**Product**
A battery toy car that turns itself into a standing dinosaur and back. It drives, stands up, roars, folds down and drives on, with sound and coloured light. There is no remote control.

**Who and why**
- Children from 3 years, on smooth floors indoors.
- We sell online. Toys come back because they arrive broken, stop after a child has held them, or seem dead when a cell is in backwards.

**Targets**
- Car: at most 230 x 125 x 110 mm. With cells: at most 450 g.
- Dinosaur: at least 145 mm tall, with its body upright.
- At least 0.15 m/s on fresh cells. It finds its own way out when it hits a wall.
- One full cycle, car to dinosaur to car, in 20 s at most on fresh cells.
- 4.5 V from household cells, at least 3 hours of play per set.

**Safety and abuse**
- ISO 8124-1: nothing comes off at a 70 N pull.
- A child may hold or force any limb at any moment. Nothing breaks, and the poses are still right afterwards.
- Driven parts must not hurt a finger.
- The cells are reached only with a tool. A reversed cell does no harm.
- It keeps its pose when switched off, so that nothing swings about in the parcel.
- The customer only puts in cells.

**Volume and cost**
- 200,000 a year.
- About 25 euros in the shop, so at most 5.50 euros from the factory, boxed.

**Maker**
- A toy moulder with hand assembly.
- No two-material moulding.
- Nobody on the line measures or adjusts.

## Design

## What standing up costs

I plan for 405 g, or 4.0 N. If the body tilts up about its rear axle, the front wheels carry the load at the start. With a 128 mm wheelbase and the centre of mass about 55 mm ahead of the rear axle, that is 4.0 × 55/128 = 1.7 N. Legs hinged 86 mm behind the front wheels then need 1.7 N × 86 mm = 0.15 N·m. Their own weight takes some of this off, so I plan with 0.13 N·m.

The abuse case is far harder. A 70 N outward pull at a front wheel, 87 mm from the hip, is 6.1 N·m.

## How a car becomes a dinosaur

| Choice | Option | Verdict |
|---|---|---|
| Stance | A neck lifts the cab from a flat chassis | Tall enough, but the body stays lying down |
| | **Legs push down and the whole body rears about the rear axle** | Upright body |
| Tail | Points backward in the car | Reaches 107 mm behind its hinge: about 295 mm long, over 230 |
| | **Folds forward over the cab** | 205 mm long, 97 mm high |
| Control | Second motor, limit switches, driver | More bought parts than the price allows |
| | **One motor, always running, and a cam** | The limbs need no sensor or controller |
| Cells | Three AAA | About 0.8 Ah; 3 h at 0.35 A needs 1.05 |
| | Three C | About 130 g more: 535 g |
| | **Three AA** | About 2 Ah, 69 g |

The body tilts 65.5°. The neck, 82 mm ahead of the axle and 15 above it, rises to 21 + 82 sin 65.5° + 15 cos 65.5° = 102 mm. The head adds about 60, so the dinosaur stands about 160 mm tall. The chassis's rear edge then hangs about 1 mm off the floor and catches it if it rocks back.

## Driving, and getting away from walls

A 130-size motor gives 0.9 mN·m at 5,700 rpm on 4.5 V. Gears of 27 to 1 turn two 20 mm drive wheels at 211 rpm, which is 0.22 m/s.

These wheels sit in a round carrier that swivels on the upright drive spindle. When the car is blocked, the pinion walks the carrier round until the wheels find a free way, so no bumper switch is needed. The four 42 mm road wheels run loose, so the car can turn on the spot. Rearing lifts the carrier off the floor, and the dinosaur stands still.

## One cam for every limb

The same motor turns a groove cam through 1362 to 1: once in 1362/5700 min, or 14 s. The groove drives a lever both ways and has two dwells. A toothed sector on the lever turns the hip shaft three times as far, 86° on the body.

Cranks on the hip shaft move the rest. Side links lower the arms and nod the head by 41°, so that it looks ahead, tilted up by only about 24°. A rod on the right swings the tail by 89°. The linkage runs in three layers between 22 and 29.6 mm from the middle, with 0.4 mm between layers. A fixed pin lifts the jaw's tongue as the head nods, and so opens the jaw. Only a light spring shuts it, with about 0.1 N at the front teeth when shut and 0.3 when wide open.

At its steepest the rise turns the lever 0.35° per degree of cam. Rearing therefore asks at most 0.13 × 3 × 0.35 = 0.14 N·m at the cam, about 0.2 with friction. I estimate 0.9 to 1.8 mN·m at the worm, where the motor's rated torque gives 0.9 × 4 × 0.85 = 3.1.

One motor has a price in play: the car drives for only 105° of each cam turn, about 0.9 m, before it rears again. Nor does the cam tell the board when the dinosaur stands, so by itself the roar could come at any time. A ball tilt switch on the board therefore starts it. It leans by 33°, half the body's tilt, so its ball rolls onto the contacts when the body is half up, about 2.5 s before it stands. The board roars once the switch has stayed closed for 2.5 s. That bumps against walls don't set it off, and that the motor's shaking doesn't hold it back, is still to be checked.

## When a child holds on

The cam's dwells lock the limbs, so a clutch near the motor would never feel a forced leg. The clutch therefore sits on the hip shaft. Its sprung dog should let go at about 0.29 N·m when rearing, or 3.3 N at the front wheel, and at 0.18 when folding. Its two teeth stand opposite each other and the hips swing only 86°, so it drops back in at one place and the poses stay right.

Sideways, each leg gives 16° about an upright pin, against a spring. A ramp uses 6.5° of this to widen the stance. At the stop, the 70 N pull bends the hip shaft. A 5 mm hexagon has a section modulus of 13 mm³: 6,100/13 = 470 MPa, near the yield of drawn C45. Soft pin wire would bend for good well before that, so this is the one shaft of better steel.

## Materials and processes

| Pieces | Material | Process | What it asks of the shape |
|---|---|---|---|
| Shells, limbs, covers, chassis, gearbox, carrier, side links, drive wheels, tyres, hubs, claws (painted) | ABS | Injection moulding | 1.5 to 2 mm main walls, draft, few slides |
| Windscreen, lenses, dome | PC | Injection moulding | Separate, cemented |
| Gears, lever, cranks, knuckles, clutch hub, tail rod, axle collars | Acetal | Injection moulding | Bores that press on or run |
| Worm, cam, clutch dog | PA6 | Injection moulding | Nylon slides on acetal, greased |
| Drive treads | TPE | Injection moulding | Rings stretched onto rims |
| Axles and pins | C10C, nickelled | Cut wire, some headed | 2.5 mm plain, 2 mm knurled where pressed |
| Hip shaft | C45, nickelled | Sawn hexagon bar | Two cross holes |
| Springs | Spring steel | Coiled | |
| Contacts | Brass C260, nickelled | Stamped | Barbs snap into slots |
| Board | FR4 | Etched, soldered | |

At 200,000 a year, moulds pay for gears and shells alike. Without two-material moulding, treads, windows and wheel hubs have to be pieces of their own.

## Cells, leads and lamps

The cells lie crosswise in the chassis floor. The door hooks in at the front and has a captive screw. Each plus contact stands behind a 6.4 mm slit that admits a cell's button but not its flat end, so a reversed cell gives no current. The toy then seems dead, so the door's outside shows each cell in 0.3 mm relief, with its plus and minus.

The motor, speaker, slide switch, tilt switch and four colour-changing lamps are bought. A 0.75 A resettable fuse guards the supply, and a second one guards the motor. Cells, motor, speaker and lamps have different plugs, so no lead fits a socket that would harm it. The hip lamps' leads pass close under the knuckles and are pinched between pegs.

## Order of assembly

1. Build the gearbox up from its left cover. Dots on the hip pinion and the lever show which teeth meet.
2. Fit contacts, switch, speaker and board in the chassis, then the gearbox.
3. Add head, jaw and the rear body with its tail.
4. Press on the cranks, fit the arms, slide on the finished legs and pin them.
5. Fit the rear wheels, then run it and stop it in the car dwell.

The customer opens only the battery door.

## Check against the brief

| Target | Verdict |
|---|---|
| 230 x 125 x 110 mm | Met: 205 x 110 x 97 |
| 450 g | 405 g planned, to be weighed |
| 145 mm tall, upright | Met: about 160, with the body tilted up 65.5° |
| 0.15 m/s | Met by calculation: 0.22 at the motor's rated load |
| Escapes walls | To be tested on several floors |
| Cycle of 20 s | Met by calculation: 14 s at the motor's rated load, which rearing stays below |
| 4.5 V, 3 h | Voltage met; about 5 h expected, to be tested |
| 70 N pull | To be tested. I expect a leg to spring back from about 40 N, and to stay slightly bent but whole at 70. The road wheels hang on press fits, whose grip after creep is still to be calculated |
| Forced limbs | To be tested. The clutch may need 0.48 N·m if it runs dry, and the small gear teeth have little to spare, so their stress at that torque must be worked out first. A leg left bent by 70 N is a miss: hip shaft, knuckles, upright pins and their lugs must be made to spring back, at sizes still to be worked out |
| Fingers | To be tested: folding gives 2 N at the front wheel, but more near the hip, and the body's weight comes down too. Forces and gaps there must be settled before release |
| Tool for the cells, reversed cell | Met, but the toy then seems dead. The door shows outside which way each cell lies; whether buyers heed it has to be tried. If they don't, the contacts must be changed to take a cell either way round |
| Keeps its pose | To be tested. The cam's dwells hold the limbs, but a hard knock in the parcel may slip the clutch. Between the dwells the worm, at a 4.8° lead, holds only if friction stays above 0.08. If the clutch slips, the box must hold the limbs, as a stiffer clutch would load gear teeth and fingers more; if the worm gives way, its lead must be smaller |
| Customer only adds cells | Met |
| Nobody measures or adjusts | Not shown yet: dots set the hips' timing, but gears are pressed on shafts without shoulders, so jigs with fixed stops have to be designed |
| 5.50 euros | Not costed; one motor, a single tilt switch, moulded gears and plain wire shafts serve it. Pieces, hand assembly and box must be priced before moulds are ordered |

## Open points

Not yet in the model that follows:

- Hips that spring back: no release without them.

design.py (build123d, millimetres) builds the pieces and their assembly, and ends with product, the parts list, where each made piece names the folder of its shop programs. Its other words: bodies: what moves as one, the first standing still; joins: how the copies of a body hold; joints: a tree, each at 0 in the pose drawn; loops: pins that close a linkage; couples: gears, screws, belts and cables; followers: pushed along until they touch; rolls: how it runs on the floor; springs: their two ends; cables: drawn only; order: each copy with the way it comes from, and how far; show: about six seconds of the product at work; along: threaded on before the wire is fixed; pushed: stays until it is moved on; yearly: how many are made in a year; spec: the ratings, loads, sizes and flows of such a product; drives: what moves each axis. Part 1 of 4:

FILE: design.py
"""Self-transforming dinosaur toy car: a bump-and-go truck that rears up on its hips, driven by one motor."""
import math
from functools import cache

from build123d import *


# The front axle stands at x = 0 and the nose points to -x. Side outlines are (x, z[, corner radius]),
# plans are (x, y[, corner radius]); w is the distance from the middle plane. Left pieces lie at y = -w.

# Moulding practice
WALL, DRAFT, RELIEF = 2, 1, 0.6
GAP = 0.15  # between pieces that nest
COVE, SHUT_DRAFT = 0.5, 4  # the radius of an inside corner, in walls; the lean of an opening's edges where the mould's halves meet in it
SCREW_D, PILOT_D, CLEAR_D, BOSS_D, WELL_D = 2.6, 2.1, 2.9, 5.5, 5.6  # 2.6 mm tapping screws
PIN_D, PIN_RUN, PIN_GRIP, HUB_GRIP, PIN_LAND = 2, 2.15, 1.97, 1.94, 5  # knurled shafts: running bores, and pressed ones in ABS and in acetal
AXLE_D, AXLE_RUN, AXLE_GRIP, COLLAR_GRIP, AXLE_CHAMFER, AXLE_HEAD_D = 2.5, 2.7, 2.46, 2.42, 0.3, 4.5
LED_D, LED_SOCKET, LED_PITCH, LED_LEAD = 3, 3.1, 2.54, 4  # T-1 lamp

# Axes, as (x, z)
WHEEL_D, WHEEL_WIDE, WHEEL_FACE, WHEELBASE = 42, 14, 47, 128
FRONT_AXLE, REAR_AXLE = (0, WHEEL_D / 2), (WHEELBASE, WHEEL_D / 2)
HIP, NECK, JAW_PIVOT, SHOULDER, TAIL_PIVOT = (86, 36), (46, 36), (24, 44.5), (57, 29), (138.5, 70.5)
JAW_GUIDE = (36, 35)  # fixed pin that lifts the jaw's tongue as the head nods
REARING, HIP_SWING, NOD, GAPE, TAIL_SWING = 65.5, 86, 41, 27.5, 89  # the body on the rear axle, and the limbs on the body; play takes 2 degrees of the hips' swing
SPREAD, SPREAD_W = 16, 42.5  # the legs give so far against their springs, about upright pins at this w; rearing spreads them by only 6.5 degrees

# Linkage, in three layers on each side of the gearbox
GEARBOX_W = 21.5
INNER_LAYER, MIDDLE_LAYER, OUTER_LAYER = (22, 24.2), (24.6, 26.8), (27.2, 29.6)
CRANK_R, CRANK_ANGLE, CRANK_PEG_D = 11.5, 60, 3.6
NOD_R, NOD_ANGLE = 22.5, 82
TAIL_CRANK_R, TAIL_CRANK_ANGLE, TAIL_CRANK_W = 11.8, -46, 10
PEG_D, EYE_D, EYE_R, KNUCKLE_HALF = 3, 3.25, 3.4, 5

# Road wheel
HUB_D, HUB_DEEP, SPOKES, TREAD_BLOCKS, BEAD_NOTCHES = 27, 4.5, 7, 24, 28
WHEEL_BORE_W, COLLAR_D, COLLAR_LENGTH = (36, 41.4), 4.4, 3.2  # the wheels run loose, so that the car can turn on the spot

# Head
CAB = [(4.5, 34), (5, 56), (25.5, 86.5), (70, 91.7), (70, 34)]
HOOD = [(-50, 19.5, 52.5), (-38, 21.8, 55.4), (-27, 24.2, 58), (-16, 26, 59.8), (-5, 26.8, 60), (9, 27, 56.5)]  # x, w, crown
HOOD_PANEL_W, CAB_EDGE = 15, 3
NOSE = [(-47.3, 0, 45), (-44.2, 15.5, 4), (-38.5, 25, 3), (-30, 32), (14, 32)]
NOSE_RAKE = 9.5
HEAD_RIM = [(-70, 35.5), (-38, 35.5), (-35.5, 38), (-10, 42), (5, 46.5), (12.5, 45.5, 2), (18, 51.5, 5),
            (28, 51.5, 6), (35, 41, 3), (49, 41, 3), (56, 50, 2), (57, 62), (64, 105)]
SIDE_WINDOW = [(17, 66), (21.5, 58.5), (44, 63), (49, 75), (45.5, 85), (29, 82.5)]
SCREEN_FOOT, SCREEN_TOP, SCREEN_BULGE, SCREEN_WALL = (56.5, 25.2), (85.3, 22.4), 3.2, 1.4  # z, w
HOOD_VENT = [(-31.5, 8.6), (-31.5, 11.6), (-9, 14.2), (-11.5, 7.6)]
BROW_RIDGES = [[(-21, 18), (-12, 18.5, 12), (-4, 25.9), (-6, 25.8), (-13, 19.8, 10), (-21, 19)],
               [(-13, 16.2), (-5, 16.9, 9), (0.8, 26), (-0.9, 26), (-5.8, 18.1, 7), (-13, 17.2)]]
GRILLE_SLOTS, GRILLE_PITCH, COWL_SLOTS, FOG_LAMP = 4, 5.6, 11, (17, 42.8)
HEAD_LAMP = [(16.2, 40), (21.6, 40), (20.6, 50), (16.2, 51.8)]  # w, z
HEAD_SCREWS, HEAD_SEAT = [(-25, 9), (-7, 14)], 48
ROOF_CAP = [(18.5, 0), (18.5, 22.5, 1), (22, 26.4, 1), (45.5, 27.2), (45.5, 17.5), (40, 17.5), (28.5, 9.5), (28.5, 0)]
CAP_HIGH, CAP_PEG, ROOF_LAMP_PITCH, ROOF_BOLT = 4.2, (34, 20), 10.6, (57.5, 21.5)
CAB_LAMP = (32, 80)  # x, z

# Mouth
PALATE = [(-36.5, 0), (-36.5, 14.5, 3), (-22, 19, 20), (-8, 21.2, 20), (14, 21.8)]
UPPER_TEETH = [(-36, 29, 0.5), (-32, 37), (-29, 37), (-25, 28.5, 0.5), (-21, 37), (-17, 38), (-12.5, 29, 0.5),
               (-9, 39.5), (-4, 40), (3, 33, 6), (10, 33, 4), (14, 42)]
FANG_W, PALATE_FOOT = 9.5, 15
JAW_BELLY = [(-38, 22.5), (-36, 18.5, 1), (-14, 11.5, 3), (5, 15, 8), (17, 28, 10), (23, 36)]
LOWER_TEETH = [(-39, 22.5), (-34.5, 22.5), (-30.5, 32, 0.5), (-26, 25), (-22.5, 25.5), (-18.5, 33.5, 0.5), (-14, 26.5),
               (-11.5, 27), (-6.5, 41, 0.6), (-1, 35.5, 2), (8, 34.5, 3), (17.5, 45.5)]
JAW_EYE_R = 5.8
# The cheeks
CHEEK = [(3, 42), (3.6, HEAD_SEAT), (7.4, HEAD_SEAT), (12, 56, 3), (30, 61, 10), (44, 62.2), (52.5, 62.2, 3.4), (52, 31.2, 4.6),
         (41, 31.2, 4.6), (41.3, 46, 3), (30, 47, 2), (28.3, 40.3, 3.8), (19, 40.3, 2), (15, 42)]
CHEEK_W, BRIDGE_X, NECK_HEAD, NECK_HEAD_W, NECK_PIN_LENGTH = 21.75, 28, 0.7, 23.45, 8.4
JAW_SPRING_AT, JAW_SPRING_Z = (33, 26), (42.5, 55)  # x and w; its seats on the jaw's tongue and on the left cheek
JAW_SPRING = {"wire": 0.3, "outer": 3.2, "active_coils": 11, "free_length": 16, "fitted_length": JAW_SPRING_Z[1] - JAW_SPRING_Z[0]}

# Leg
LEG_RIM = [(-60, 25.3), (-33, 25.3), (-16, 27.6), (-2, 28.4), (5, 30.8), (22, 34.5), (58, 34.5), (62, 32.5), (120, 32.5)]  # x, w
WING_ROOT_W = 24
WING_ROOT = [(-37.3, 23.6, 1), (-26, 50.4, 3), (-10, 54.4, 25), (8, 54.4, 25), (23, 48, 9), (33, 16, 1), (24, 16, 1), (-22, 21.4, 1)]
WING_EDGE = [(-31.2, 23.2, 1), (-21, 47, 3), (-9, 49.8, 25), (8, 50.4, 25), (21.5, 44.5, 9), (31, 17.2, 1), (24, 17.4, 1), (-22, 22.7, 1)]
WHEEL_ARCH = [(-26, 10), (-23.5, 22), (-17, 40.5, 14), (1, 47, 22), (18, 41, 14), (25.5, 16), (26, 10)]
WING_PANEL = [(-18.5, 50), (-12.5, 31.5), (-1.5, 31.5), (2, 35.5), (13, 36), (17, 50)]  # x, w
WING_STRIPS = [[(-7.6, 30), (-2.2, 30), (-2.4, 43), (-7.2, 42.6)], [(2.4, 30), (6.4, 30), (5.8, 43.7), (2.6, 43.3)]]
DOOR = [(20, 47.8), (46, 47.8), (50, 21), (29, 18.5)]
PILLAR = [(42, 51.7, 1.5), (56.5, 51.7, 2), (58, 46.5), (53, 38), (54.8, 22.6, 2), (49, 18.6, 1), (47.5, 31)]
THIGH = [(47.5, 48.5), (66, 48.5), (80, 20.4), (48, 20.4)]
HUMP = [(57.4, 40), (69, 62, 2.5), (92, 62.5, 3.5), (95.5, 52), (95.5, 40)]
HUMP_W, HUMP_BOLTS, HUMP_NUTS, POD_RIVET = 41.5, [(73, 55.5, 6), (86.5, 57, 4.5)], [(75, 36), (84.5, 36)], (89.8, 51.4)  # the nuts as x, w
POD_ROOT = [(59, 31, 3), (59, 45, 3), (81, 56, 1.5), (91, 55, 2), (99, 45.5, 2), (98.8, 28, 2), (82.5, 16.4, 2), (66.5, 24, 2)]
POD_EDGE = [(65, 30, 1.5), (64.5, 44, 1.5), (88, 46.6, 1.5), (94, 47, 2), (98, 44, 1.5), (97.8, 29, 1.5), (89.5, 24, 1.5), (68, 28.6, 1.5)]
LENS = [(67.5, 43), (93.5, 44.8), (95.3, 42), (95, 31), (89, 26.6), (68.5, 31.3)]
LENS_SEAT, LENS_RIBS = 49.5, 6
STEP_PINS = [(34.5, 27), (44.5, 27.5), (40, 21)]
CLAWS = [(5.2, 27, 12.5), (10.6, 23.6, 11), (15.8, 20, 9.2)]  # on the wing's front: across, up to the root, height
CLAW_WIDE, CLAW_FOOT, CLAW_KEY = 7.6, 4.6, (5.2, 6.6)
WING_SCREWS, WHEEL_COVER_SCREW, WHEEL_COVER_SEAT, EAR_THICK, EAR_RIB_W = [(-26, 28.5), (-17.5, 43)], (30, 34), 37.1, 2, 33.2
WHEEL_COVER_SCREWS, COVER_HOLES = [*WING_SCREWS, WHEEL_COVER_SCREW], [(-8, 19), (8, 19)]
HIP_COVER_SCREWS, HIP_COVER_W = [(73, 55.5), (86.5, 56.5), (64, 39)], (33.2, 34.8)
HIP_COVER = [(61, 32, 2), (61, 44, 2), (63.8, 45.2), (70.6, 59.6, 2), (90.4, 60.1, 3), (93.1, 51.5), (93.1, 49),
             (96.7, 44.7, 1), (96.5, 29.3, 1), (82.3, 19.1, 1), (67.6, 26.1, 1)]
HIP_LAMP, LENS_POSTS, LEG_SPRING_X, KNUCKLE_TAB = (78, 43), [(69.5, 33.5), (94.4, 35)], 76.5, (42, 44.2)
STOP_W, HIP_CLIP, CLIP_D, CLIP_PITCH = 37, (77.8, 35), 1.8, 3.3  # two pegs pinch the lamp's leads
HIP_COVER_RIBS = [((88.6, 42.4), (88.6, 52.6), 3.8), ((83.5, 42.7), HIP_LAMP, 4.8), (HIP_LAMP, (74.4, 51.6), 3.8), (HIP_LAMP, (64.5, 43), 4.8),
                  ((83.5, 29.2), LENS_POSTS[0], 8), (LENS_POSTS[0], (67.9, 37.5), 6),
                  (LENS_POSTS[0], (63, 35), 4.8)]  # ends and height: from the lugs to the screws, and round the front one
RAMP_POST, RAMP_SLOPE = (72.4, 27.5), 0.03
RAMP_FOOT, RAMP_LEAD, RAMP_LIFT = RAMP_POST[1] + 0.3, 3, 0.45  # the ramp starts steeply, so that the leg closes only once it is alongside the cab
LINER_R, LINER_W, LINER_DRAFT, STUB_LENGTH = 23.9, 29.6, 3.5, 12

# Arm
ARM_W, ELBOW, WRIST = (27.2, 31.8), (39, 21), (30, 31)
ARM_HUB_W, ARM_PEG_W, PIVOT_RUN = 24.6, 25, 2.62  # the peg ends well short of the head's cheek, which it passes

# Rear body
DECK_Z = 68.3
DECK = [(58, 36), (58, DECK_Z), (147.5, DECK_Z, 1.5), (156.5, 58.8, 1.5), (157.3, 36)]
DECK_PLAN = [(62.5, 0), (62.5, 17, 1), (76, 33.5, 1), (100, 45), (165, 45)]
ARCHES = [  # each starts with its w and its outline
    (35.2, [(99.3, 36), (99.8, 57.5, 2), (112, 62.3, 40), (143, 62.3, 40), (156, 55, 2), (156.8, 36)], 0.6),
    (40.2, [(100.5, 36), (101.5, 53, 2), (112, 59.6, 30), (142, 59.6, 30), (152, 53, 3), (154.5, 36)], 1.2),
]
MUDGUARD_ROOT = [(101.5, 36), (103, 48, 4), (113, 57.2, 22), (142, 57.2, 22), (149.5, 50, 4), (152, 36)]
MUDGUARD_EDGE = [(105, 36), (106.5, 45, 4), (114, 52, 22), (141, 52, 22), (147.5, 47.5, 4), (150.5, 36)]
MUDGUARD_W, REAR_VENTS, REAR_VENT_PITCH = 52.5, 5, 1.45
BODY_RIM = [(40, 62.8), (98, 62.8), (99, 47), (107, 42, 0.5), (114, 47.3, 14), (139, 47.6, 12), (145.5, 39, 0.5), (152, 40.5), (180, 44)]
BODY_SCREWS = [(111, 15, 50), (139, 27.4, 46)]  # x, w, height of the joint
LUG_W, LUG_R = (13.5, 17), 4.6  # the tail's hinge lugs

# Tail
TAIL_NOSE = [(31, 0), (31, 8.3, 0.5), (39, 15, 0.5), (43, 12, 1), (58, 13.3, 2), (76.5, 23.3, 2), (118, 23.5, 1)]
TAIL_CROWN = [(38, 0), (38, 7.5, 0.5), (40, 9.3, 0.5), (43, 8.5, 1), (58, 9.8, 2), (77.5, 19.8, 2), (113.5, 20, 1)]
TAIL_RAIL = [(65, 80), (65.5, 91.4, 1), (118.5, 90.6, 3), (136.7, 73, 4), (137.1, 60), (109, 60)]
TAIL_RIM = [(10, 91.6), (63.5, 91.6), (64.5, 85.2), (109, 84.7, 3), (128.5, 68.8, 2.5), (150, 68.8)]
TAIL_FLOOR, TAIL_RIBS, TAIL_RIB_PITCH, TONGUE_W = 84.6, 5, 8, 13.1
FORK_X, ROOT_GROOVES, WELL_LOUVRES, FLOOR_HOLE_W = 127.8, (128.5, 132, 135.5), (-5.5, 0, 5.5), 6
ROOT_TOP = [(113, 83.6), (120, 83.6), (124, 81.4, 3), (138.6, 78.4, 3), (142.4, 72.4, 3), (142.7, TAIL_PIVOT[1])]
ROOT_RIM = [(112, 82.7), (124, 73, 6), (135.2, 69.2), (135.4, TAIL_PIVOT[1])]  # the edges of the root's side walls
DOME_X, DOME_D, DOME_HIGH, DOME_LUGS = 101, 31, 11, (90, 180, 270)
DOME_LAMP, DOME_LAMP_TILT, LEAD_HOLE, CHANNEL_W = (103, 89.2), 40, (107.6, 112.6), 0.9  # the lamp lies under the dome, and its leads in a channel

# Gears: the drive wheels turn at 4 x 3.375 x 2 = 27 to 1, and the cam at 4 x 32 x 2.8 x 3.8 = 1362 to 1
GREASE = "silicone grease with PTFE, 1 g: worm, all gear teeth, cam groove, clutch, leg ramps, carrier sleeve and gearbox bearings"
MODULE, WORM_MODULE, SECTOR_MODULE, BACKLASH, SHIFT = 0.5, 0.4, 1, 0.1, 0.3
MOTOR_TEETH, CROWN_TEETH, STAGE_TEETH, SPINDLE_TEETH, SPINDLE_PINION_TEETH, AXLE_CROWN_TEETH = 8, 32, 8, 27, 12, 24
WORM_WHEEL_TEETH, WORM_PINION_TEETH, MIDDLE_TEETH, MIDDLE_PINION_TEETH, CAM_GEAR_TEETH = 32, 10, 28, 10, 38
HIP_TEETH, SECTOR_TEETH, SECTOR_CUT, TIMING_DOT = 12, 36, 6, 0.9
ROOT_FLARE = 0.3  # in modules: the spur teeth between worm wheel and cam curve out into their roots
WORM_D, WORM_Z, WORM_LENGTH = 4.8, 33.6, 6
CROWN_DISC, SPINDLE_FACE, STAGE_PINION_Z = 1.4, (4.9, 7.7), 37.6
CARRIER_X, CAM_AXIS = 49, (65, 45.8)
MOTOR_X, MOTOR_Z = 72.5, 54.5
MOTOR_D, MOTOR_FLATS, MOTOR_LENGTH, MOTOR_SHAFT = 20.1, 15.1, 25, 9.4  # 130-size can

# Cam and lever
FOLLOWER_ARM, FOLLOWER_D, LEVER_TO_CAM, LEVER_SHAFT_D, TRUNNION_D = 18, 3.4, 21.3, 5.2, 3.6
LEVER_HUB_R, LEVER_THICK, SECTOR_WEB = 4.4, 3, 10  # a web as wide as the hub runs this far out into the sector
CAM_BASE_R, CAM_R, GROOVE, GROOVE_WALL = 6.1, 18.3, 3.6, 1.5
CAM_TIMES = (20, 150, 180, 275)  # the rise starts and ends, the fall starts and ends; the rest of the turn is the car
CAM_W, CAM_GRIP_W, CAM_GEAR_W, LEVER_W = (9.7, 11.2, 14.7), 3, (-19.7, -18, -13.3), (15.2, 19.6)
CAM_HEX, HIP_HEX, HIP_SHAFT_W, JOURNAL_D, JOURNAL_W = 5.5, 5, 40, 8, 19.7
LOCK_W, LOCK_HOLE = 32, 2.1  # the cross pin that clocks each knuckle and keeps it on the hip shaft

# Overload clutch on the hip shaft: rearing asks 0.13 N m; the dog starts to climb at 0.2 and lets go at 0.29 (0.48 if it runs dry)
CLUTCH_W = (-6.2, -4.4, 6.1, 9.1)  # the hub's back, the spring's seat, the dog's back, the pinion's end
CLUTCH_R, SLEEVE_D, DOG_WIDE, DOG_R, DOG_HIGH = 7, 9.1, 4.6, (3.1, 4.4), 1
DOG_FLANKS = (50, 65)  # from the axis, rearing and folding: the dog lets go sooner where the cam falls steeply
CLUTCH_SPRING = {"wire": 1.3, "outer": 8.8, "active_coils": 3.5, "free_length": 12.7, "fitted_length": CLUTCH_W[2] - CLUTCH_W[1]}
LEG_SPRING = {"wire": 0.4, "outer": 4.5, "active_coils": 5, "free_length": 11.5, "fitted_length": KNUCKLE_TAB[0] - HIP_COVER_W[1]}

# Gearbox
GEARBOX = [(32.5, 24.5, 3), (32.5, 40, 6), (44, 60, 6), (52, 66.3, 6), (105, 66.3, 3), (105, 24.5, 3)]
CASE_WALL, CASE_DRAFT, PARTITION_W, GEAR_END_W = 1.5, 0.6, 9.2, -19.8
GEARBOX_SCREWS, BOSS_WEBS, WEB_R = [(38.3, 30.2), (41.6, 44.5), (99.3, 37)], [(5, 150), (5, 0)], 3.05  # the first stands on a hollow column; webs for the others: length, direction
CORNER_COLUMN, LEAD_NOTCH = [(31, 23), (41.2, 23), (41.2, 33.1, 2.6), (31, 33.1)], (41.2, 46.8, 13)  # the notch for the motor's leads: z from and to, depth
GEARBOX_FEET, FOOT_W, FOOT_THICK = [(66, 24.5), (97, 31)], 24.3, 1.8
MOTOR_RIBS, LINK_GUIDE, NECK_BOSS_W = (82, 91.5), (61, 43), 15
SPINDLE_BEARINGS, STAGE_ENDS, STAGE_SEAT = [(31, 33.4), (51, 53.4)], (26, 64.2), 3.4  # heights; the worm's thrust is taken on its shaft's tips
LEAD_CLIPS, LEAD_GUARD = [(70, 59.2), (92, 59.2)], (102.5, 41.5)  # pegs that keep the lamps' leads off the cranks

# Drive carrier
DRIVE_WHEEL_D, DRIVE_WHEEL_W, TREAD_THICK = 20, (10, 14.4), 1.8
CARRIER_R, CARRIER_Z, CARRIER_NECK_D, CARRIER_SCREW, SLEEVE_RUN = 19.2, (4, 22), 5.6, 14, 2.1
CARRIER_WELL_R, THRUST_Z, NECK_PLAY = 21, 23.3, 0.8  # the carrier swivels on the spindle; its neck stays clear of the gearbox's floor

# Chassis
FLOOR_Z, SILL_Z, SIDE_Z, PILLAR_D = 6.5, 24.5, 46, 8.4
CHASSIS_PLAN = [(CARRIER_X, 21.5), (62, 26.7, 2), (69.5, 27.2, 0.6), (69.5, 30.8, 1), (114, 30.8, 4), (119, 32.2, 4), (152.5, 32.2, 2)]
CHASSIS_KEEL = [(0, FLOOR_Z), (137, FLOOR_Z, 4), (148.5, 18, 6), (153.5, 30), (153.5, 60), (0, 60)]
# The step in the rim shields the minus terminal, and lets the hip lamps be plugged in from the sides before the rear wheels go on
CHASSIS_RIM = [(0, SILL_Z), (101, SILL_Z), (104, 34), (128, 34), (131, SIDE_Z), (143, SIDE_Z), (146, 42), (170, 42)]
CELL_D, CELL_LENGTH, CELL_PITCH, CELL_Z, BAY_X = 14.3, 50.3, 14.7, 15.5, 94  # AA cells, IEC R6
BAY_HALF, BAY_W, BAY_END_W, BAY_TOP = 22.3, 26.3, 28.5, 23
CONTACT_THICK, CONTACT_WIDE, CONTACT_Z, DIMPLE_D, DIMPLE_HIGH = 0.4, 11, (9, 22.8), 1.6, 1.1
TAB_WIDE, SOLDER_TAB, BARB, BARB_Z, PILOT_HOLE = 2.4, 5, 0.5, 21.3, (1.8, 1.5)
BARB_ARM, BARB_SLIT, BARB_ROOT = 0.7, 0.8, 1.2  # each barb stands on an arm that gives 0.35 on the way in
# Each contact lies behind a slit that admits a cell's 5.5 mm plus button but not its minus end, so a reversed cell gives no current
CONTACT_SLIT, PLUS_W = 6.4, BAY_END_W - CONTACT_THICK - DIMPLE_HIGH
# 3.3 to 5 N on cells of 49.2 to 50.5 mm
CELL_SPRING = {"wire": 0.45, "outer": 4.8, "active_coils": 4, "free_length": 8.5, "fitted_length": round(2 * PLUS_W + DIMPLE_HIGH - CELL_LENGTH, 2)}
DOOR_HOLE, DOOR_SCREW_LENGTH, WAIST_D, WAIST_LENGTH = 2.25, 7, 1.9, 1.9  # the door's screw cuts through this hole once, and then hangs in it by its waist
DOOR_SCREW, DOOR_CUP, DOOR_TAB_W, DOOR_TAB_THICK, CRADLE_W = (122.5, 0), (8.4, 10.2), (15, 21), 1.8, 11
SWITCH_AT, SWITCH_BODY, SWITCH_THROW, SWITCH_PITCH = (123, -13.8), (3.7, 8.6, 3.6), 2, 2.5  # SS-12D00 slide switch
SPEAKER_AT, SPEAKER_D, SPEAKER_Z = (135, 0), 27, 24
BOARD_AT, BOARD_SIZE, BOARD_Z, BOARD_THICK, BOARD_SCREW_W = (133, 0), (30, 43), 35, 1.6, 17.3
TILT_SWITCH_AT, TILT_SWITCH_BODY, TILT_SWITCH_LEAN = (141, 0), (4, 12), REARING / 2  # where its leads stand, diameter and length, and the lean that parts car from dinosaur
TILT_SWITCH_PITCH, LEAD_BORE, SOLDER_D = 2.54, 0.7, 2.2  # its leads, their holes in the board and the solder round them
# Cells, motor, speaker and lamps each have their own series of plug, so that no lead fits a socket that would harm it; the four lamps share one pin-out
PLUG_PITCH, PLUG_HIGH = {"JST XH": 2.5, "JST PH": 2, "JST ZH": 1.5, "PicoBlade": 1.25}, {"JST XH": 7, "JST PH": 6, "JST ZH": 4.5, "PicoBlade": 4.2}
PLUGS = {"cab": (-10, -8, "JST PH"), "cells": (-10.6, 0, "JST XH"), "motor": (-10, 8, "JST ZH"),
         "dome": (10, -8, "JST PH"), "speaker": (10, 8, "PicoBlade")}  # upright sockets on the board
HIP_PLUG, HIP_PLUG_MOUTH, HIP_PLUG_PITCH = (-10, 15.2), 6.3, PLUG_PITCH["JST PH"]  # x and w of the two that open to the sides
WIRE_D, WIRE_BEND, WIRE_RISE = 0.8, 3.3, 11  # the leads turn this high above the board


def plan(z):
    return Plane.XY.offset(z)


def flank(w):
    return Plane.XZ.offset(w)


def across(x):
    return Plane.YZ.offset(x)


def spot(at, w=0, side=1):
    return [at[0], -side * w, at[1]]


def polar(centre, radius, angle):
    return centre[0] + radius * math.cos(math.radians(angle)), centre[1] + radius * math.sin(math.radians(angle))


def bearing(a, b):
    """The direction from a to b, in degrees."""
    return math.degrees(math.atan2(b[1] - a[1], b[0] - a[0]))


def crossing(a, ra, b, rb, hand):
    """The point ra from a and rb from b, left (1) or right (-1) of the way from a to b."""
    d = math.dist(a, b)
    return polar(a, ra, bearing(a, b) + hand * math.degrees(math.acos((d * d + ra * ra - rb * rb) / (2 * d * ra))))


def rect(u0, u1, v0, v1):
    return [(u0, v0), (u1, v0), (u1, v1), (u0, v1)]


def whole(half):
    """A plan from its half; a sharp point on the middle line only marks where a straight edge crosses it."""
    return [p for p in half if p[1] or len(p) > 2] + [(p[0], -p[1], *p[2:]) for p in reversed(half) if p[1]]


def shrunk(points, by):
    """The outline moved inward, its corner radii with it."""
    spots = [Vector(p[0], p[1]) for p in points]
    hand = math.copysign(1, sum(a.cross(b).Z for a, b in zip(spots, spots[1:] + spots[:1])))
    moved = []
    for k, p in enumerate(points):
        before, after = (spots[k] - spots[k - 1]).normalized(), (spots[(k + 1) % len(spots)] - spots[k]).normalized()
        spot = spots[k] + Vector(0, 0, hand).cross(before + after) * (by / (1 + before.dot(after)))
        radius = p[2] if len(p) > 2 else 0
        moved.append((spot.X, spot.Y, radius and max(radius - by * hand * math.copysign(1, before.cross(after).Z), 0.3)))
    return moved


def rounded(points, radius):
    return [(*p[:2], p[2] if len(p) > 2 else radius) for p in points]


def height(level, point):
    return level(*point[:2]) if callable(level) else level


def outline(view, level, points):
    """A sketch with rounded corners. The level is a number, or a function of the point for a slanted plane."""
    spots = [view(height(level, p)).from_local_coords((p[0], p[1])) for p in points]
    count, corners = len(spots), []
    ways = [(spots[(k + 1) % count] - spots[k]) for k in range(count)]
    halves = [math.radians(ways[k - 1].get_angle(ways[k])) / 2 for k in range(count)]
    reach = [(p[2] if len(p) > 2 else 0) * math.tan(half) for p, half in zip(points, halves)]
    room = [0.95 * ways[k].length / max(reach[k] + reach[(k + 1) % count], 1e-9) for k in range(count)]
    for k in range(count):
        back, before, after = reach[k] * min(1, room[k - 1], room[k]), ways[k - 1].normalized(), ways[k].normalized()
        corners.append((spots[k] - before * back, before, spots[k] + after * back))
    edges = []
    for (start, way, end), following in zip(corners, corners[1:] + corners[:1]):
        if (end - start).length > 1e-6:
            edges.append(Edge.make_tangent_arc(start, way, end))
        edges.append(Edge.make_line(end, following[0]))
    return Face(Wire(edges))


def block(view, points, a, b, top=None, r=0, edge=0, draft=DRAFT, wall=0):
    """A drafted body from level a to level b, which ends in the outline top and an edge radius. With wall: the room inside it."""
    points = rounded(points, r)
    deep = max((height(b, p) - height(a, p) for p in points), key=abs)
    top = rounded(top, r) if top else shrunk(points, abs(deep) * math.tan(math.radians(draft)))
    end, way = b, math.copysign(1, deep)
    if wall:
        top = shrunk([tuple(v + (u - v) * wall / abs(deep) for u, v in zip(p, q)) for p, q in zip(points, top)], wall)
        points, end = shrunk(points, wall), lambda u, v: height(b, (u, v)) - way * wall
    lid = outline(view, end, top)
    body = Solid.make_loft([outline(view, a, points).outer_wire(), lid.outer_wire()], ruled=True)
    if edge and not wall:
        body = body.fillet(edge, min(body.faces(), key=lambda f: (f.center() - lid.center()).length).edges())
    return body


def prism(view, points, a, b, r=0):
    """A body of one outline, for low features and for trimming."""
    return Solid.extrude(outline(view, a, rounded(points, r)), view(0).z_dir * (b - a))


def span(points, side, edge=0, wall=0):
    """A side outline carried across the car between two leaning flanks. With wall: the room inside it."""
    points = shrunk(points, wall)
    body = Solid.make_loft([outline(flank, lambda x, z: s * (side(x, z) - wall), points).outer_wire() for s in (1, -1)], ruled=True)
    if edge > wall:
        ends = body.faces().sort_by(Axis.Y)
        body = body.fillet(edge - wall, [e for e in ends[0].edges() + ends[-1].edges()])
    return body


def coved(room, mouth, wall):
    """The room inside walls of that thickness, with its edges rounded but for those in the plane of its mouth."""
    return room.fillet(COVE * wall, [edge for edge in room.edges() if abs(mouth.to_local_coords(edge.center()).Z) > 0.1])


def post(view, at, d, a, b, draft=DRAFT, end=None):
    """A round boss or hole of diameter d at level a, which narrows toward level b."""
    end = end or d - 2 * abs(b - a) * math.tan(math.radians(draft))
    base = Plane(view(a).from_local_coords(tuple(at[:2])), x_dir=view(a).x_dir, z_dir=view(a).z_dir * math.copysign(1, b - a))
    return Solid.make_cylinder(d / 2, abs(b - a), base) if abs(end - d) < 1e-6 else Solid.make_cone(d / 2, end / 2, abs(b - a), base)


def bore(view, at, d, a, b):
    return post(view, at, d, a, b, draft=0)


def pilot(view, at, a, b):
    """The hole for a tapping screw, from its mouth at level a."""
    return post(view, at, PILOT_D, a, b, draft=0.6)


def peg(view, at, d, a, b, lead=0.4):
    """A round peg from level a to its chamfered end at level b."""
    return turned(view, at, [(0, a), (d / 2, a), (d / 2, b - math.copysign(lead, b - a)), (d / 2 - lead, b), (0, b)])


def pair(*solids):
    """Left features with their right twins."""
    return [*solids, *(s.mirror(Plane.XZ) for s in solids)]


def ring_of(solid, count, start=0):
    return [solid.rotate(Axis.Z, start + 360 * k / count) for k in range(count)]


def beneath(rim, floor=-40, wide=90):
    """All that lies under a rim line seen from the side."""
    return prism(flank, [*rim, (rim[-1][0] + 30, rim[-1][1]), (rim[-1][0] + 30, floor), (rim[0][0], floor)], -wide, wide)


def link_outline(view, level, *eyes):
    """The sketch that wraps round eyes (u, v, radius), given anticlockwise."""
    plane, count = view(level), len(eyes)
    turns = [bearing(a, b) - math.degrees(math.acos((a[2] - b[2]) / math.dist(a[:2], b[:2]))) for a, b in zip(eyes, eyes[1:] + eyes[:1])]
    edges = []
    for k, eye in enumerate(eyes):
        sweep = (turns[k] - turns[k - 1]) % 360
        arc = [plane.from_local_coords(polar(eye, eye[2], turns[k - 1] + sweep * f)) for f in (0, 0.5, 1)]
        following = eyes[(k + 1) % count]
        edges += [Edge.make_three_point_arc(*arc), Edge.make_line(arc[2], plane.from_local_coords(polar(following, following[2], turns[k])))]
    return Face(Wire(edges))


def plate(view, a, b, *eyes, inset=0):
    """A flat link round its eyes; with inset its far face is smaller."""
    if not inset:
        return Solid.extrude(link_outline(view, a, *eyes), view(0).z_dir * (b - a))
    return Solid.make_loft([link_outline(view, a, *eyes).outer_wire(), link_outline(view, b, *[(u, v, r - inset) for u, v, r in eyes]).outer_wire()], ruled=True)


def turned(view, at, profile):
    """A body of revolution from (radius, level[, corner radius]) about the normal through a point of the view."""
    base = view(0)
    centre = base.from_local_coords(tuple(at[:2]))
    section = outline(lambda _: Plane(centre, x_dir=base.x_dir, z_dir=-base.y_dir), 0, profile)
    return Solid.revolve(section, 360, Axis(centre, base.z_dir))


CRANK_PIN, ARM_PIN = polar(HIP, CRANK_R, CRANK_ANGLE), polar(SHOULDER, CRANK_R, CRANK_ANGLE)
NOD_PIN, TAIL_PIN = polar(NECK, NOD_R, NOD_ANGLE), polar(TAIL_PIVOT, TAIL_CRANK_R, TAIL_CRANK_ANGLE)


# ---------------------------------------------------------------- road wheels (outer face at z = 0)
def make_tyre():
    r, seat, middle = WHEEL_D / 2, HUB_D / 2, -WHEEL_WIDE / 2
    inner, outer = (w - WHEEL_FACE for w in WHEEL_BORE_W)
    section = [(0, -HUB_DEEP), (seat + 0.05, -HUB_DEEP), (seat + 0.05, -1.6), (seat + 0.3, 0, 0.3), (r - 0.4, -0.5, 2.2), (r, middle), (r - 0.3, -WHEEL_WIDE, 0.8),
               (r - 2.4, -WHEEL_WIDE), (r - 2.7, -2.4, 0.8), (seat + 1.8, -2.2, 0.5), (seat + 1.5, -HUB_DEEP - WALL, 0.5),
               (3.6, -HUB_DEEP - WALL, 0.5), (3.2, inner), (0, inner)]
    outer_notch = block(plan, rect(r - 0.9, r + 2, -1, 1), 1, middle + 1.6, draft=2)
    inner_notch = block(plan, rect(r - 0.9, r + 2, -1, 1), -WHEEL_WIDE - 1, middle - 1.6, draft=2)
    with BuildPart() as tyre:
        add(turned(plan, (0, 0), section))
        add(ring_of(outer_notch, TREAD_BLOCKS) + ring_of(inner_notch, TREAD_BLOCKS, 180 / TREAD_BLOCKS), mode=Mode.SUBTRACT)
        add(turned(plan, (0, 0), [(0, 0), (4.8, 0), (4.7, -HUB_DEEP - 0.5), (2.55, -HUB_DEEP - 0.5), (2.5, outer), (AXLE_RUN / 2, outer),
                                  (AXLE_RUN / 2, inner + 0.3), (AXLE_RUN / 2 + 0.3, inner), (0, inner)]), mode=Mode.SUBTRACT)
    return tyre.part


def make_hub():
    r = HUB_D / 2
    spoke = block(plan, rect(3.5, r - 1.6, -1.5, 1.5), -HUB_DEEP, lambda x, y: -2.3 + 0.13 * x, draft=6)
    with BuildPart() as hub:
        add(turned(plan, (0, 0), [(r - 2.6, -HUB_DEEP), (r - 0.3, -HUB_DEEP), (r, 0.3 - HUB_DEEP), (r, -1.6), (r - 0.1, -0.1, 0.3), (r - 1.9, -0.1, 0.3)]))
        add([turned(plan, (0, 0), [(0, -0.3), (3.4, -0.5, 0.6), (3.7, -1.6), (5.3, -1.8, 0.4), (5.6, -HUB_DEEP), (2.6, -HUB_DEEP), (2.4, -1.7), (0, -1.7)]),
             *ring_of(spoke, SPOKES)])
        add(ring_of(post(plan, (4.5, 0), 1.5, -2.2, -0.9, 8), SPOKES, 180 / SPOKES))
        add(ring_of(post(plan, (r, 0), 1.7, 0.5, -0.9, 8), BEAD_NOTCHES), mode=Mode.SUBTRACT)
    return hub.part


def make_axle_collar():
    # pressed on the rear axle's end, under the hub
    with BuildPart() as collar:
        add(post(plan, (0, 0), COLLAR_D, 0, COLLAR_LENGTH))
        add(pin_bore(COLLAR_GRIP, 0, COLLAR_LENGTH), mode=Mode.SUBTRACT)
    return collar.part


# ---------------------------------------------------------------- head
def cab_side(x, z):
    return 32.6 - 0.14 * (z - 52) - 0.04 * (56 - x)


def roof(x, y=0):
    return CAB[2][1] + (x - CAB[2][0]) * (CAB[3][1] - CAB[2][1]) / (CAB[3][0] - CAB[2][0])


def screen_x(z):
    """Where the cab's raked front lies at a height."""
    return CAB[1][0] + (z - CAB[1][1]) * (CAB[2][0] - CAB[1][0]) / (CAB[2][1] - CAB[1][1])


@cache
def hood(inset=0):
    sections = [[(-w - 1.2, 32), (-w, top - 2.6, 9), (0, top + 0.4, 70), (w, top - 2.6, 9), (w + 1.2, 32)] for _, w, top in HOOD]
    return Solid.make_loft([outline(across, row[0], shrunk(s, inset)).outer_wire() for row, s in zip(HOOD, sections)])


def nose(wall=0):
    return block(plan, whole(NOSE), 31, 64, top=whole([(x + NOSE_RAKE * (x < 0), *rest) for x, *rest in NOSE]), wall=wall)


@cache
def head_room(wall=WALL):
    return (hood(wall) & nose(wall)).fuse(span(CAB, cab_side, CAB_EDGE, wall))


def screen_section(z, w, grow=0):
    x = screen_x(z)
    return whole([(x - SCREEN_BULGE - 2.2 - grow, 0, 70), (x - 1.7 - grow, w + grow, 1), (x, w + grow)])


def screen_opening():
    foot = screen_section(*SCREEN_FOOT, GAP)
    return [block(plan, foot, SCREEN_FOOT[0], 66, draft=-DRAFT),
            block(plan, whole([(foot[0][0] + 1.4, 0, 70), (5.6, SCREEN_FOOT[1] - 3), (21, SCREEN_TOP[1] - 4.2)]), 50, 95, draft=-SHUT_DRAFT)]


def make_head_shell():
    sunk = lambda x, z: cab_side(x, z) - RELIEF
    outside = lambda x, z: cab_side(x, z) + 1
    cheek_panels = [[(50.5, 63.5), (55, 63.5), (57.5, 76), (55.5, 86.5), (50.5, 86), (52.5, 76)],
                    [(26, 54.5), (33, 53.5), (38, 56.5), (46, 55), (47.5, 60.8), (26, 56.9)]]
    vent_x = [-29.8, -26.4, -21.6, -16.4, -11.6]
    vent_w = lambda x: (9.7 + 0.05 * (-31.5 - x), 10.6 + 0.11 * (x + 31.5))
    vent_cells = [[(a + 0.5, vent_w(a)[0]), (b - 0.5, vent_w(b)[0]), (b - 0.5, vent_w(b)[1]), (a + 0.5, vent_w(a)[1])] for a, b in zip(vent_x, vent_x[1:])]
    cowl_slots = [prism(plan, rect(-3.4 + 0.006 * y * y, -0.6 + 0.006 * y * y, y - 0.55, y + 0.55), 55, 64)
                  for y in (2.2 * (k - COWL_SLOTS // 2) for k in range(COWL_SLOTS))]
    grille_face = lambda y, z: -46.2 + (z - 36) * NOSE_RAKE / 33
    lamp_x, lamp_z = CAB_LAMP
    with BuildPart() as snout:
        add(hood())
        add(hood(-RELIEF) & block(plan, whole([(-49, HOOD_PANEL_W - 2), (-1.5, HOOD_PANEL_W + 1, 2), (-4.5, 0, 50)]), 45, 66))
        add(nose(), mode=Mode.INTERSECT)
        add(pair(nose(-RELIEF) & block(across, HEAD_LAMP, -30, -48, r=1.4)))
    with BuildPart() as head:
        add(span(CAB, cab_side, CAB_EDGE))
        add(snout.part)
        # bumper, grille frame and fog lamps
        add(block(plan, whole([(-48.3, 0, 45), (-43.8, 20.6, 1.5), (-27, 24.2)]), 34, lambda x, y: 41.9 + 0.03 * (x + 44),
                  top=whole([(-47.2, 0, 45), (-43.2, 20.2, 1.5), (-27.5, 22.5)])))
        add(block(across, [(-14.5, 41), (14.5, 41), (13, 53.2, 2), (-13, 53.2, 2)], -38, grille_face, edge=0.7, draft=2))
        add(pair(block(across, rect(FOG_LAMP[0] - 2.2, FOG_LAMP[0] + 2.2, FOG_LAMP[1] - 3, FOG_LAMP[1] + 2.6), -37, -44.6, r=2, edge=1)))
        # eyes, nostrils, hood vents, brow ridges and roof bolts
        add(pair(block(plan, [(-33, 16.6), (-23.5, 17.5), (-24, 20), (-32.5, 20.8)], 50, lambda x, y: 57.6 + 0.2 * (x + 24) - 0.5 * (y - 18), r=0.6, draft=3),
                 post(plan, (-35.5, 9), 3.4, 53.5, 56.6, end=1.6),
                 hood(-2.2 * RELIEF) & block(plan, HOOD_VENT, 52, 66, r=1.4),
                 post(plan, ROOF_BOLT, 4.4, 89, 91.3, 6)))
        add(pair(*(hood(-0.8 * RELIEF) & block(plan, ridge, 50, 63, draft=0.6) for ridge in BROW_RIDGES)))
        add([*pair(*(Part() + [prism(plan, cell, 54, 64) for cell in vent_cells] - hood(-0.5 * RELIEF)).solids()), *(Part() + cowl_slots - hood(0.4)).solids()],
            mode=Mode.SUBTRACT)
        add([block(across, rect(y - 1.5, y + 1.5, 43, 51.8), -49, lambda y, z: grille_face(y, z) + 0.9, r=1, draft=2)
             for y in (GRILLE_PITCH * (k - (GRILLE_SLOTS - 1) / 2) for k in range(GRILLE_SLOTS))], mode=Mode.SUBTRACT)
        add(pair(block(flank, shrunk(SIDE_WINDOW, -1.2), outside, sunk, top=shrunk(SIDE_WINDOW, 0.8), r=0.8),
                 *(block(flank, panel, outside, sunk, r=0.8, draft=8) for panel in cheek_panels)), mode=Mode.SUBTRACT)
        add(pair(block(flank, shrunk(SIDE_WINDOW, 2), lambda x, z: cab_side(x, z) - 1, lambda x, z: cab_side(x, z) - 0.1, r=0.6, draft=8)))
        add(head_room() - block(plan, screen_section(*SCREEN_FOOT, 1.8), 61, SCREEN_FOOT[0] - 1.5), mode=Mode.SUBTRACT)
        add([beneath(HEAD_RIM), *screen_opening()], mode=Mode.SUBTRACT)
        # bosses for the upper teeth, the lamp's cradle and holes for the roof cap
        add(pair(*(post(plan, at, BOSS_D, HEAD_SEAT, top, -0.6) for at, top in zip(HEAD_SCREWS, (57, 58)))))
        add(block(plan, rect(lamp_x - 1.6, lamp_x, -3.4, 3.4), roof(lamp_x) - 0.8, lamp_z - 2, draft=0.6))
        add([*pair(*(pilot(plan, at, HEAD_SEAT, HEAD_SEAT + 6.8) for at in HEAD_SCREWS), bore(plan, CAP_PEG, 3.1, 80, 95)),
             plate(across, lamp_x - 2, lamp_x + 1, (0, lamp_z, LED_SOCKET / 2), (0, lamp_z - 3, LED_SOCKET / 2))], mode=Mode.SUBTRACT)
    return head.part


def make_windscreen():
    """A bowed pane whose ends lie on the cab's pillars."""
    def section(z, w):
        x = screen_x(z)
        bow = x - SCREEN_BULGE - 2.2
        return outline(plan, z, [(bow, 0, 70), (x - 1.7, w, 1), (x, w), (x, w - 2.4), (bow + 1.2 * SCREEN_WALL, 0, 68), (x, 2.4 - w), (x, -w), (x - 1.7, -w, 1)])

    with BuildPart() as screen:
        loft([section(*SCREEN_FOOT), section(*SCREEN_TOP)], ruled=True)
    return screen.part


def make_roof_cap():
    crown = lambda x, y: roof(x) + CAP_HIGH
    chamfered = [(x + dx, y + dy, *r) for (x, y, *r), (dx, dy) in zip(ROOF_CAP, [(2.4, 0), (2.4, -1.2), (1.4, -2), (-0.6, -2), (-0.6, 0.5),
                                                                                 (-0.2, 0.5), (-0.5, 0.3), (-0.5, 0)])]
    lamps = [turned(across, (y, roof(23) + CAP_HIGH - 0.2),
                    [(0, 21.3), (2.4, 21.3, 1.7), (2.4, 23.2), (2.8, 23.2), (2.8, 24.2), (2.4, 24.2), (1.8, 27.6, 1.2), (0, 27.6)])
             for y in (-ROOF_LAMP_PITCH, 0, ROOF_LAMP_PITCH)]
    lying = lambda level: Plane((0, 0, crown(0, 0) - 0.2), x_dir=(0, 1, 0), z_dir=(1, 0, roof(1) - roof(0))).offset(level)
    cannon = turned(lying, (21, 0), [(0, 24.5), (1.4, 24.5, 1.1), (1.5, 30.5), (2.4, 30.5, 0.4), (2.4, 39.5, 0.4), (1.6, 39.5), (1.5, 44.3, 1.1), (0, 44.3)])
    with BuildPart() as cap:
        add(block(plan, whole(ROOF_CAP), roof, crown, top=whole(chamfered)))
        add(lamps + pair(cannon, block(plan, rect(44, 53, 19, 26.2), roof, lambda x, y: roof(x) + 3.4 - 0.27 * (x - 44), draft=2)))
        add(pair(block(plan, [(22.6, 1), (22.6, 21.5), (24, 23.4), (29.6, 23.6), (29.6, 13.2), (26.6, 10.6), (26.6, 1)],
                       lambda x, y: roof(x) - 1, lambda x, y: roof(x) + 1.4, draft=2)), mode=Mode.SUBTRACT)
        add(pair(block(plan, rect(46, 51, 22.1, 23.1), 96, lambda x, y: roof(x) + 2.6 - 0.27 * (x - 44))), mode=Mode.SUBTRACT)
        # pegs that are cemented in the roof
        add(pair(post(plan, CAP_PEG, 3, roof(CAP_PEG[0]) + 1, roof(CAP_PEG[0]) - 2, 0)))
    return cap.part


def palate_room(wall=WALL):
    return block(plan, whole([*PALATE[:-1], (20, PALATE[-1][1])]), PALATE_FOOT, HEAD_SEAT,
                 top=whole([(x + 1.2 * (x < -30), y and y - 0.6, *r) for x, y, *r in [*PALATE[:-1], (20, PALATE[-1][1])]]), wall=wall)


def between_cheeks():
    """The room between the cheeks, which widens upward and downward from the palate."""
    slack = 20 * math.tan(math.radians(CASE_DRAFT))
    half = [(CHEEK_W + slack, HEAD_SEAT - 20), (CHEEK_W, HEAD_SEAT), (CHEEK_W + slack, HEAD_SEAT + 20)]
    return prism(across, half + [(-w, z) for w, z in reversed(half)], 0, 60)


def make_upper_teeth():
    """The head's base: palate, fangs, and two deep cheek plates that carry the neck and jaw pivots. The palate runs on between them as a bridge."""
    outer, (x, _), top, half = INNER_LAYER[1], JAW_SPRING_AT, JAW_SPRING_Z[1], JAW_SPRING["outer"] / 2 + 0.25
    spring_seat = [(x - half - 1.2, top - 2.5), (x - half, top - 2.5), (x - half, top), (x + half, top), (x + half, top - 2.5),
                   (x + half + 1.2, top - 2.5), (x + half + 1.2, top + 1.4), (x - half - 1.2, top + 1.4)]
    with BuildPart() as teeth:
        add(palate_room(0))
        add(coved(palate_room(), plan(PALATE_FOOT), WALL), mode=Mode.SUBTRACT)
        add(beneath([(-50, 36), (-35, 36), (-34.2, 37), *UPPER_TEETH[1:], (14.2, 60)]), mode=Mode.SUBTRACT)
        add(pair(block(plan, rect(-36, -32, FANG_W - 3, FANG_W + 3), 37, 23.5, top=rect(-34.6, -33.2, FANG_W - 0.8, FANG_W + 0.8), r=0.6),
                 block(plan, rect(-34.4, -32, FANG_W - 3, FANG_W + 4), 37, HEAD_SEAT - 1, r=0.6, draft=-DRAFT)))
        add([*pair(block(flank, CHEEK, CHEEK_W - 0.1, outer, draft=3) - between_cheeks(), prism(flank, [*CHEEK[:2], (14.1, HEAD_SEAT), (14, 42)], 20.4, 22.6)),
             prism(plan, rect(13, BRIDGE_X, -CHEEK_W - 0.5, CHEEK_W + 0.5), HEAD_SEAT - WALL, HEAD_SEAT)])
        fillet([teeth.edges().sort_by_distance((JAW_PIVOT[0], y, z))[0] for y in (CHEEK_W, -CHEEK_W) for z in (HEAD_SEAT, HEAD_SEAT - WALL)], COVE * WALL)
        add([*pair(post(flank, NOD_PIN, PEG_D, outer - 0.5, MIDDLE_LAYER[1] + 0.6, 0)), block(flank, spring_seat, outer - 0.5, outer + 4.2)])
        # seats for the neck pins' heads, and a ramp that turns the arm's peg aside
        add(pair(bore(flank, NECK, AXLE_HEAD_D + 0.2, NECK_HEAD_W - 0.1, outer + 1),
                 prism(plan, [(NECK[0] + 3.4, outer), (NECK[0] + 7, outer - 1.2), (NECK[0] + 7, outer)], 30, 43)), mode=Mode.SUBTRACT)
        add([bore(flank, NECK, PIVOT_RUN, -30, 30), bore(flank, JAW_PIVOT, PIN_GRIP, -30, 30), *pair(*(bore(plan, at, CLEAR_D, 40, 50) for at in HEAD_SCREWS))],
            mode=Mode.SUBTRACT)
    return teeth.part


def jaw_body(wall=0):
    """The jaw's trough, which widens upward and toward the hinge."""
    half = [(-36.8, 0), (-36.8, 15.8, 1), (-16, 22.4, 20), (4, MIDDLE_LAYER[1] - 0.7, 20), (50, MIDDLE_LAYER[1] - 0.7)]
    return block(plan, whole([(x - 1.2 * (x < -30), y and y + 0.7 + 2.4 * (x < -10), *r) for x, y, *r in half]), 56, 5, top=whole(half), wall=wall)


def jaw_trough():
    floor = [(x, z + WALL + 0.2, *r) for x, z, *r in JAW_BELLY[1:3]]
    return jaw_body(WALL + 0.2) - beneath([(-45, 23.4), *floor, (-1, 16.1), (0.1, 0)])


def jaw_tongue():
    """It lies on the fixed pin, which can only lift it and so open the jaw. A spring on its back shuts the jaw, with 0.1 N at the teeth."""
    way, (x, _), seat = bearing(JAW_PIVOT, JAW_GUIDE), JAW_SPRING_AT, JAW_SPRING_Z[0]
    under = lambda reach, up=0: polar(polar(JAW_GUIDE, reach, way), PIN_D / 2 + 0.02 + up, way + 90)
    return [(24, 40), (*under(-6), 1), (*under(2), 0.8), (*under(2, 3), 1.5), (x + 2.2, seat), (x - 2.6, seat), (x - 3.6, 46), JAW_PIVOT]


def make_jaw():
    side = [*JAW_BELLY, (27, 40), (24, 46), *reversed(LOWER_TEETH[1:])]
    (x, w), seat = JAW_SPRING_AT, JAW_SPRING_Z[0]
    with BuildPart() as profile:
        add([prism(flank, side, -30, 30), prism(flank, jaw_tongue(), -30, 30), bore(flank, JAW_PIVOT, 2 * JAW_EYE_R, -30, 30)])
    with BuildPart() as jaw:
        add(jaw_body())
        add(profile.part, mode=Mode.INTERSECT)
        add([jaw_trough(), bore(flank, JAW_PIVOT, PIN_RUN, -30, 30)], mode=Mode.SUBTRACT)
        add(block(plan, rect(x - 0.9, x + 0.9, -w - 0.55, -w + 0.75), seat - 0.5, seat + 2, top=rect(x - 0.4, x + 0.4, -w - 0.5, -w + 0.5)))
    return jaw.part

def arm_limbs():
    return [((*SHOULDER, 5.6), (*ELBOW, 4.4)), ((*ELBOW, 5.2), (*WRIST, 3.4))]


@cache
def make_left_arm():
    inner, outer = ARM_W
    fingers = [(polar(WRIST, 2.4, a), polar(WRIST, 8.2, a + bend)) for a, bend in ((75, 12), (120, 4), (168, -6))]
    with BuildPart() as arm:
        add([plate(flank, inner, outer - 0.1 - 0.6 * k, *eyes, inset=1.4) for k, eyes in enumerate(arm_limbs())])
        add([turned(flank, ELBOW, [(0, inner + 1), (3.6, inner + 1), (3.2, outer, 0.8), (0, outer)]),
             turned(flank, WRIST, [(0, inner), (4.6, inner), (3.8, outer - 0.3, 1.8), (0, outer - 0.3)])])
        add([plate(flank, inner, inner + 3, (*root, 2), (*tip, 1.1), inset=0.6) for root, tip in fingers])
        # crank, its peg and the shoulder bearing
        add([plate(flank, *OUTER_LAYER, (*SHOULDER, 4.4), (*ARM_PIN, 3)), peg(flank, ARM_PIN, PEG_D, inner + 1, ARM_PEG_W, 0.3),
             post(flank, SHOULDER, 6, inner + 1, ARM_HUB_W)])
        add([plate(flank, inner - 1, inner + 2, (*polar(SHOULDER, 6.5, bearing(SHOULDER, ELBOW)), 2.8), (*ELBOW, 2.2)),
             bore(flank, SHOULDER, PIVOT_RUN, 20, outer), bore(flank, SHOULDER, 4.9, outer - 1.2, outer + 1)], mode=Mode.SUBTRACT)
    return arm.part


def make_right_arm():
    with BuildPart() as arm:
        add(make_left_arm())
        mirror(about=Plane.XZ, mode=Mode.REPLACE)
    return arm.part


# ---------------------------------------------------------------- legs (the left ones are drawn)
def wing_side(x, z):
    return 47.6 + 0.055 * x


def door_side(x, z):
    return 41 + 0.24 * (47 - z)


def pillar_side(x, z):
    return 44.5 + 0.15 * (51.5 - z)


def pod_side(x, z):
    return 51.8 + 0.09 * (x - 65)


def wing(wall=0):
    return block(flank, WING_ROOT, WING_ROOT_W, wing_side, top=WING_EDGE, edge=0.9, wall=wall)


def leg_bodies(wall=0):
    """Wing, door, pillar, thigh, hump and the two tiers of the lamp pod, or the rooms inside them."""
    if wall:
        pod = [block(flank, shrunk(POD_ROOT, wall - 0.3), 30.8, 42.2, top=shrunk(POD_ROOT, wall + 0.2)),
               block(flank, shrunk(POD_ROOT, wall + 0.7), 41.5, LENS_SEAT - 1, top=shrunk(POD_EDGE, wall + 0.1))]
    else:
        bevel = lambda x, z: pod_side(x, z) - 0.35
        pod = [block(flank, shrunk(POD_ROOT, -0.3), 30.8, 42.6, top=POD_ROOT), block(flank, shrunk(POD_ROOT, 0.5), 42, bevel, top=POD_EDGE),
               block(flank, POD_EDGE, bevel, pod_side, top=shrunk(POD_EDGE, 0.35))]
    return [wing(wall),
            block(flank, DOOR, 30, door_side, r=1.5, edge=1, wall=wall),
            block(flank, PILLAR, 30.2, pillar_side, r=1.2, edge=0.7, wall=wall),
            block(flank, THIGH, 30.4, 43.4, r=1.5, edge=1, wall=wall),
            block(flank, HUMP, 30.6, HUMP_W, r=2.5, edge=1.8, draft=2, wall=wall), *pod]


def inboard(rim=LEG_RIM):
    """All that lies inboard of the leg's rim."""
    return prism(plan, [(x, -w) for x, w in rim] + [(rim[-1][0], 40), (rim[0][0], 40)], -30, 110)


def claw_seat(side):
    """The plane of a wing's front face; its x runs outward across the car."""
    a, b, c = (Vector(x, -side * w, z) for (x, z, _), w in ((WING_ROOT[0], WING_ROOT_W), (WING_ROOT[1], WING_ROOT_W), (WING_EDGE[0], wing_side(*WING_EDGE[0][:2]))))
    normal = (c - a).cross(b - a).normalized() * side
    return Plane(a, x_dir=(b - a).cross(normal) * side, z_dir=normal)


def cover_ear(at, grow=0):
    return (*at, 3 + grow), (*polar(FRONT_AXLE, LINER_R - 3, bearing(FRONT_AXLE, at)), 6.4 + grow)


def lock_pin_way():
    # a notch in the leg's rim
    return block(flank, rect(HIP[0] - 1.6, HIP[0] + 1.6, 17, 24), 31, LOCK_W + 1.5)


@cache
def make_left_leg():
    lean = bearing(WING_ROOT[0], WING_ROOT[1])
    key_slot = block(flank, [polar(polar(WING_ROOT[0], v, lean), deep, lean - 90) for v, deep in rect(CLAW_KEY[0] - 0.15, CLAW_KEY[1] + 0.15, -1, 6.5)],
                     WING_ROOT_W, WING_ROOT_W + 13, draft=0.6)
    seats = [(at, WHEEL_COVER_SEAT) for at in WHEEL_COVER_SCREWS] + [(at, HIP_COVER_W[1]) for at in HIP_COVER_SCREWS]
    bosses = [block(flank, rect(x - 2.5, x + 2.5, z - 2.5, z + 2.5), seat, 56, r=2.2, draft=-0.6) for (x, z), seat in seats]
    sticker_bed = [(25.5, 44.6), (40.5, 44.6), (45, 32.3), (30.5, 31.5)]
    with BuildPart() as leg:
        add(leg_bodies())
        # step, mirror and bolt heads
        add(block(flank, [(31.5, 30), (47, 30.4), (47.5, 20.6), (32.5, 20)], 40, 49.4, r=1.2, edge=0.8))
        add([block(flank, rect(x - 1.9, x + 1.9, z - 2.2, z + 2.2), 33, 51.4, r=1.5, edge=0.6) for x, z in STEP_PINS])
        add([block(flank, rect(11.1, 16.5, 50.4, 60.3), 31, 39, r=1.4, edge=1, draft=2),
             block(flank, [(4, 50), (6, 56.6, 2), (12, 58), (12, 50)], 29.6, 35.4, edge=0.8)])
        add([turned(flank, at, [(0, HUMP_W - 1), (at[2] / 2, HUMP_W - 1), (at[2] / 2 - 0.1, HUMP_W + 1, 0.5), (0, HUMP_W + 1)]) for at in HUMP_BOLTS])
        add([*(hexagon(plan, (x, -w), 3.8, HUMP[1][1] - 0.5, HUMP[2][1] + 0.3, 8) for x, w in HUMP_NUTS), peg(flank, POD_RIVET, 2.4, 44, 47.4)])
        add([prism(plan, [(x, -w) for x, w in WING_PANEL], 45.5, 60)
             - block(flank, shrunk(WING_ROOT, 0.5), WING_ROOT_W, 53.3,
                     top=shrunk([(x + 0.25 * (x - u), z + 0.25 * (z - v), r) for (x, z, r), (u, v, _) in zip(WING_EDGE, WING_ROOT)], 0.5))
             - [prism(flank, rect(3, 18, 50, 62), 30, 39.5), *(prism(plan, [(x, -w) for x, w in strip], 45, 61) for strip in WING_STRIPS)],
             block(flank, sticker_bed, lambda x, z: door_side(x, z) + 1, lambda x, z: door_side(x, z) - 0.4, r=1.2, draft=8)], mode=Mode.SUBTRACT)
        add([room - bosses for room in leg_bodies(WALL)], mode=Mode.SUBTRACT)
        add([inboard(), block(flank, WHEEL_ARCH, 20, 52), block(flank, LENS, LENS_SEAT - 1, 58, r=1, draft=-5),
             block(flank, rect(33.4, 45, 22.2, 28.4), 33, 47.6), block(flank, rect(12.6, 15, 54.6, 58.6), 31, 37.4), key_slot], mode=Mode.SUBTRACT)
        # seats for the lens and the two covers, and holes for their screws
        add([block(flank, shrunk(rounded(LENS, 1), -1.3), 32, LENS_SEAT, draft=0.6), block(flank, shrunk(HIP_COVER, -0.25), 31, HIP_COVER_W[1]),
             plate(flank, 32, WHEEL_COVER_SEAT, *cover_ear(WHEEL_COVER_SCREW, 0.3), inset=0.1)], mode=Mode.SUBTRACT)
        add([pilot(flank, at, seat, seat + (6.6 if at in WING_SCREWS else 5.6 if at == WHEEL_COVER_SCREW else 6.1)) for at, seat in seats], mode=Mode.SUBTRACT)
        add(lock_pin_way(), mode=Mode.SUBTRACT)
    return leg.part


def make_right_leg():
    with BuildPart() as leg:
        add(make_left_leg())
        mirror(about=Plane.XZ, mode=Mode.REPLACE)
    return leg.part
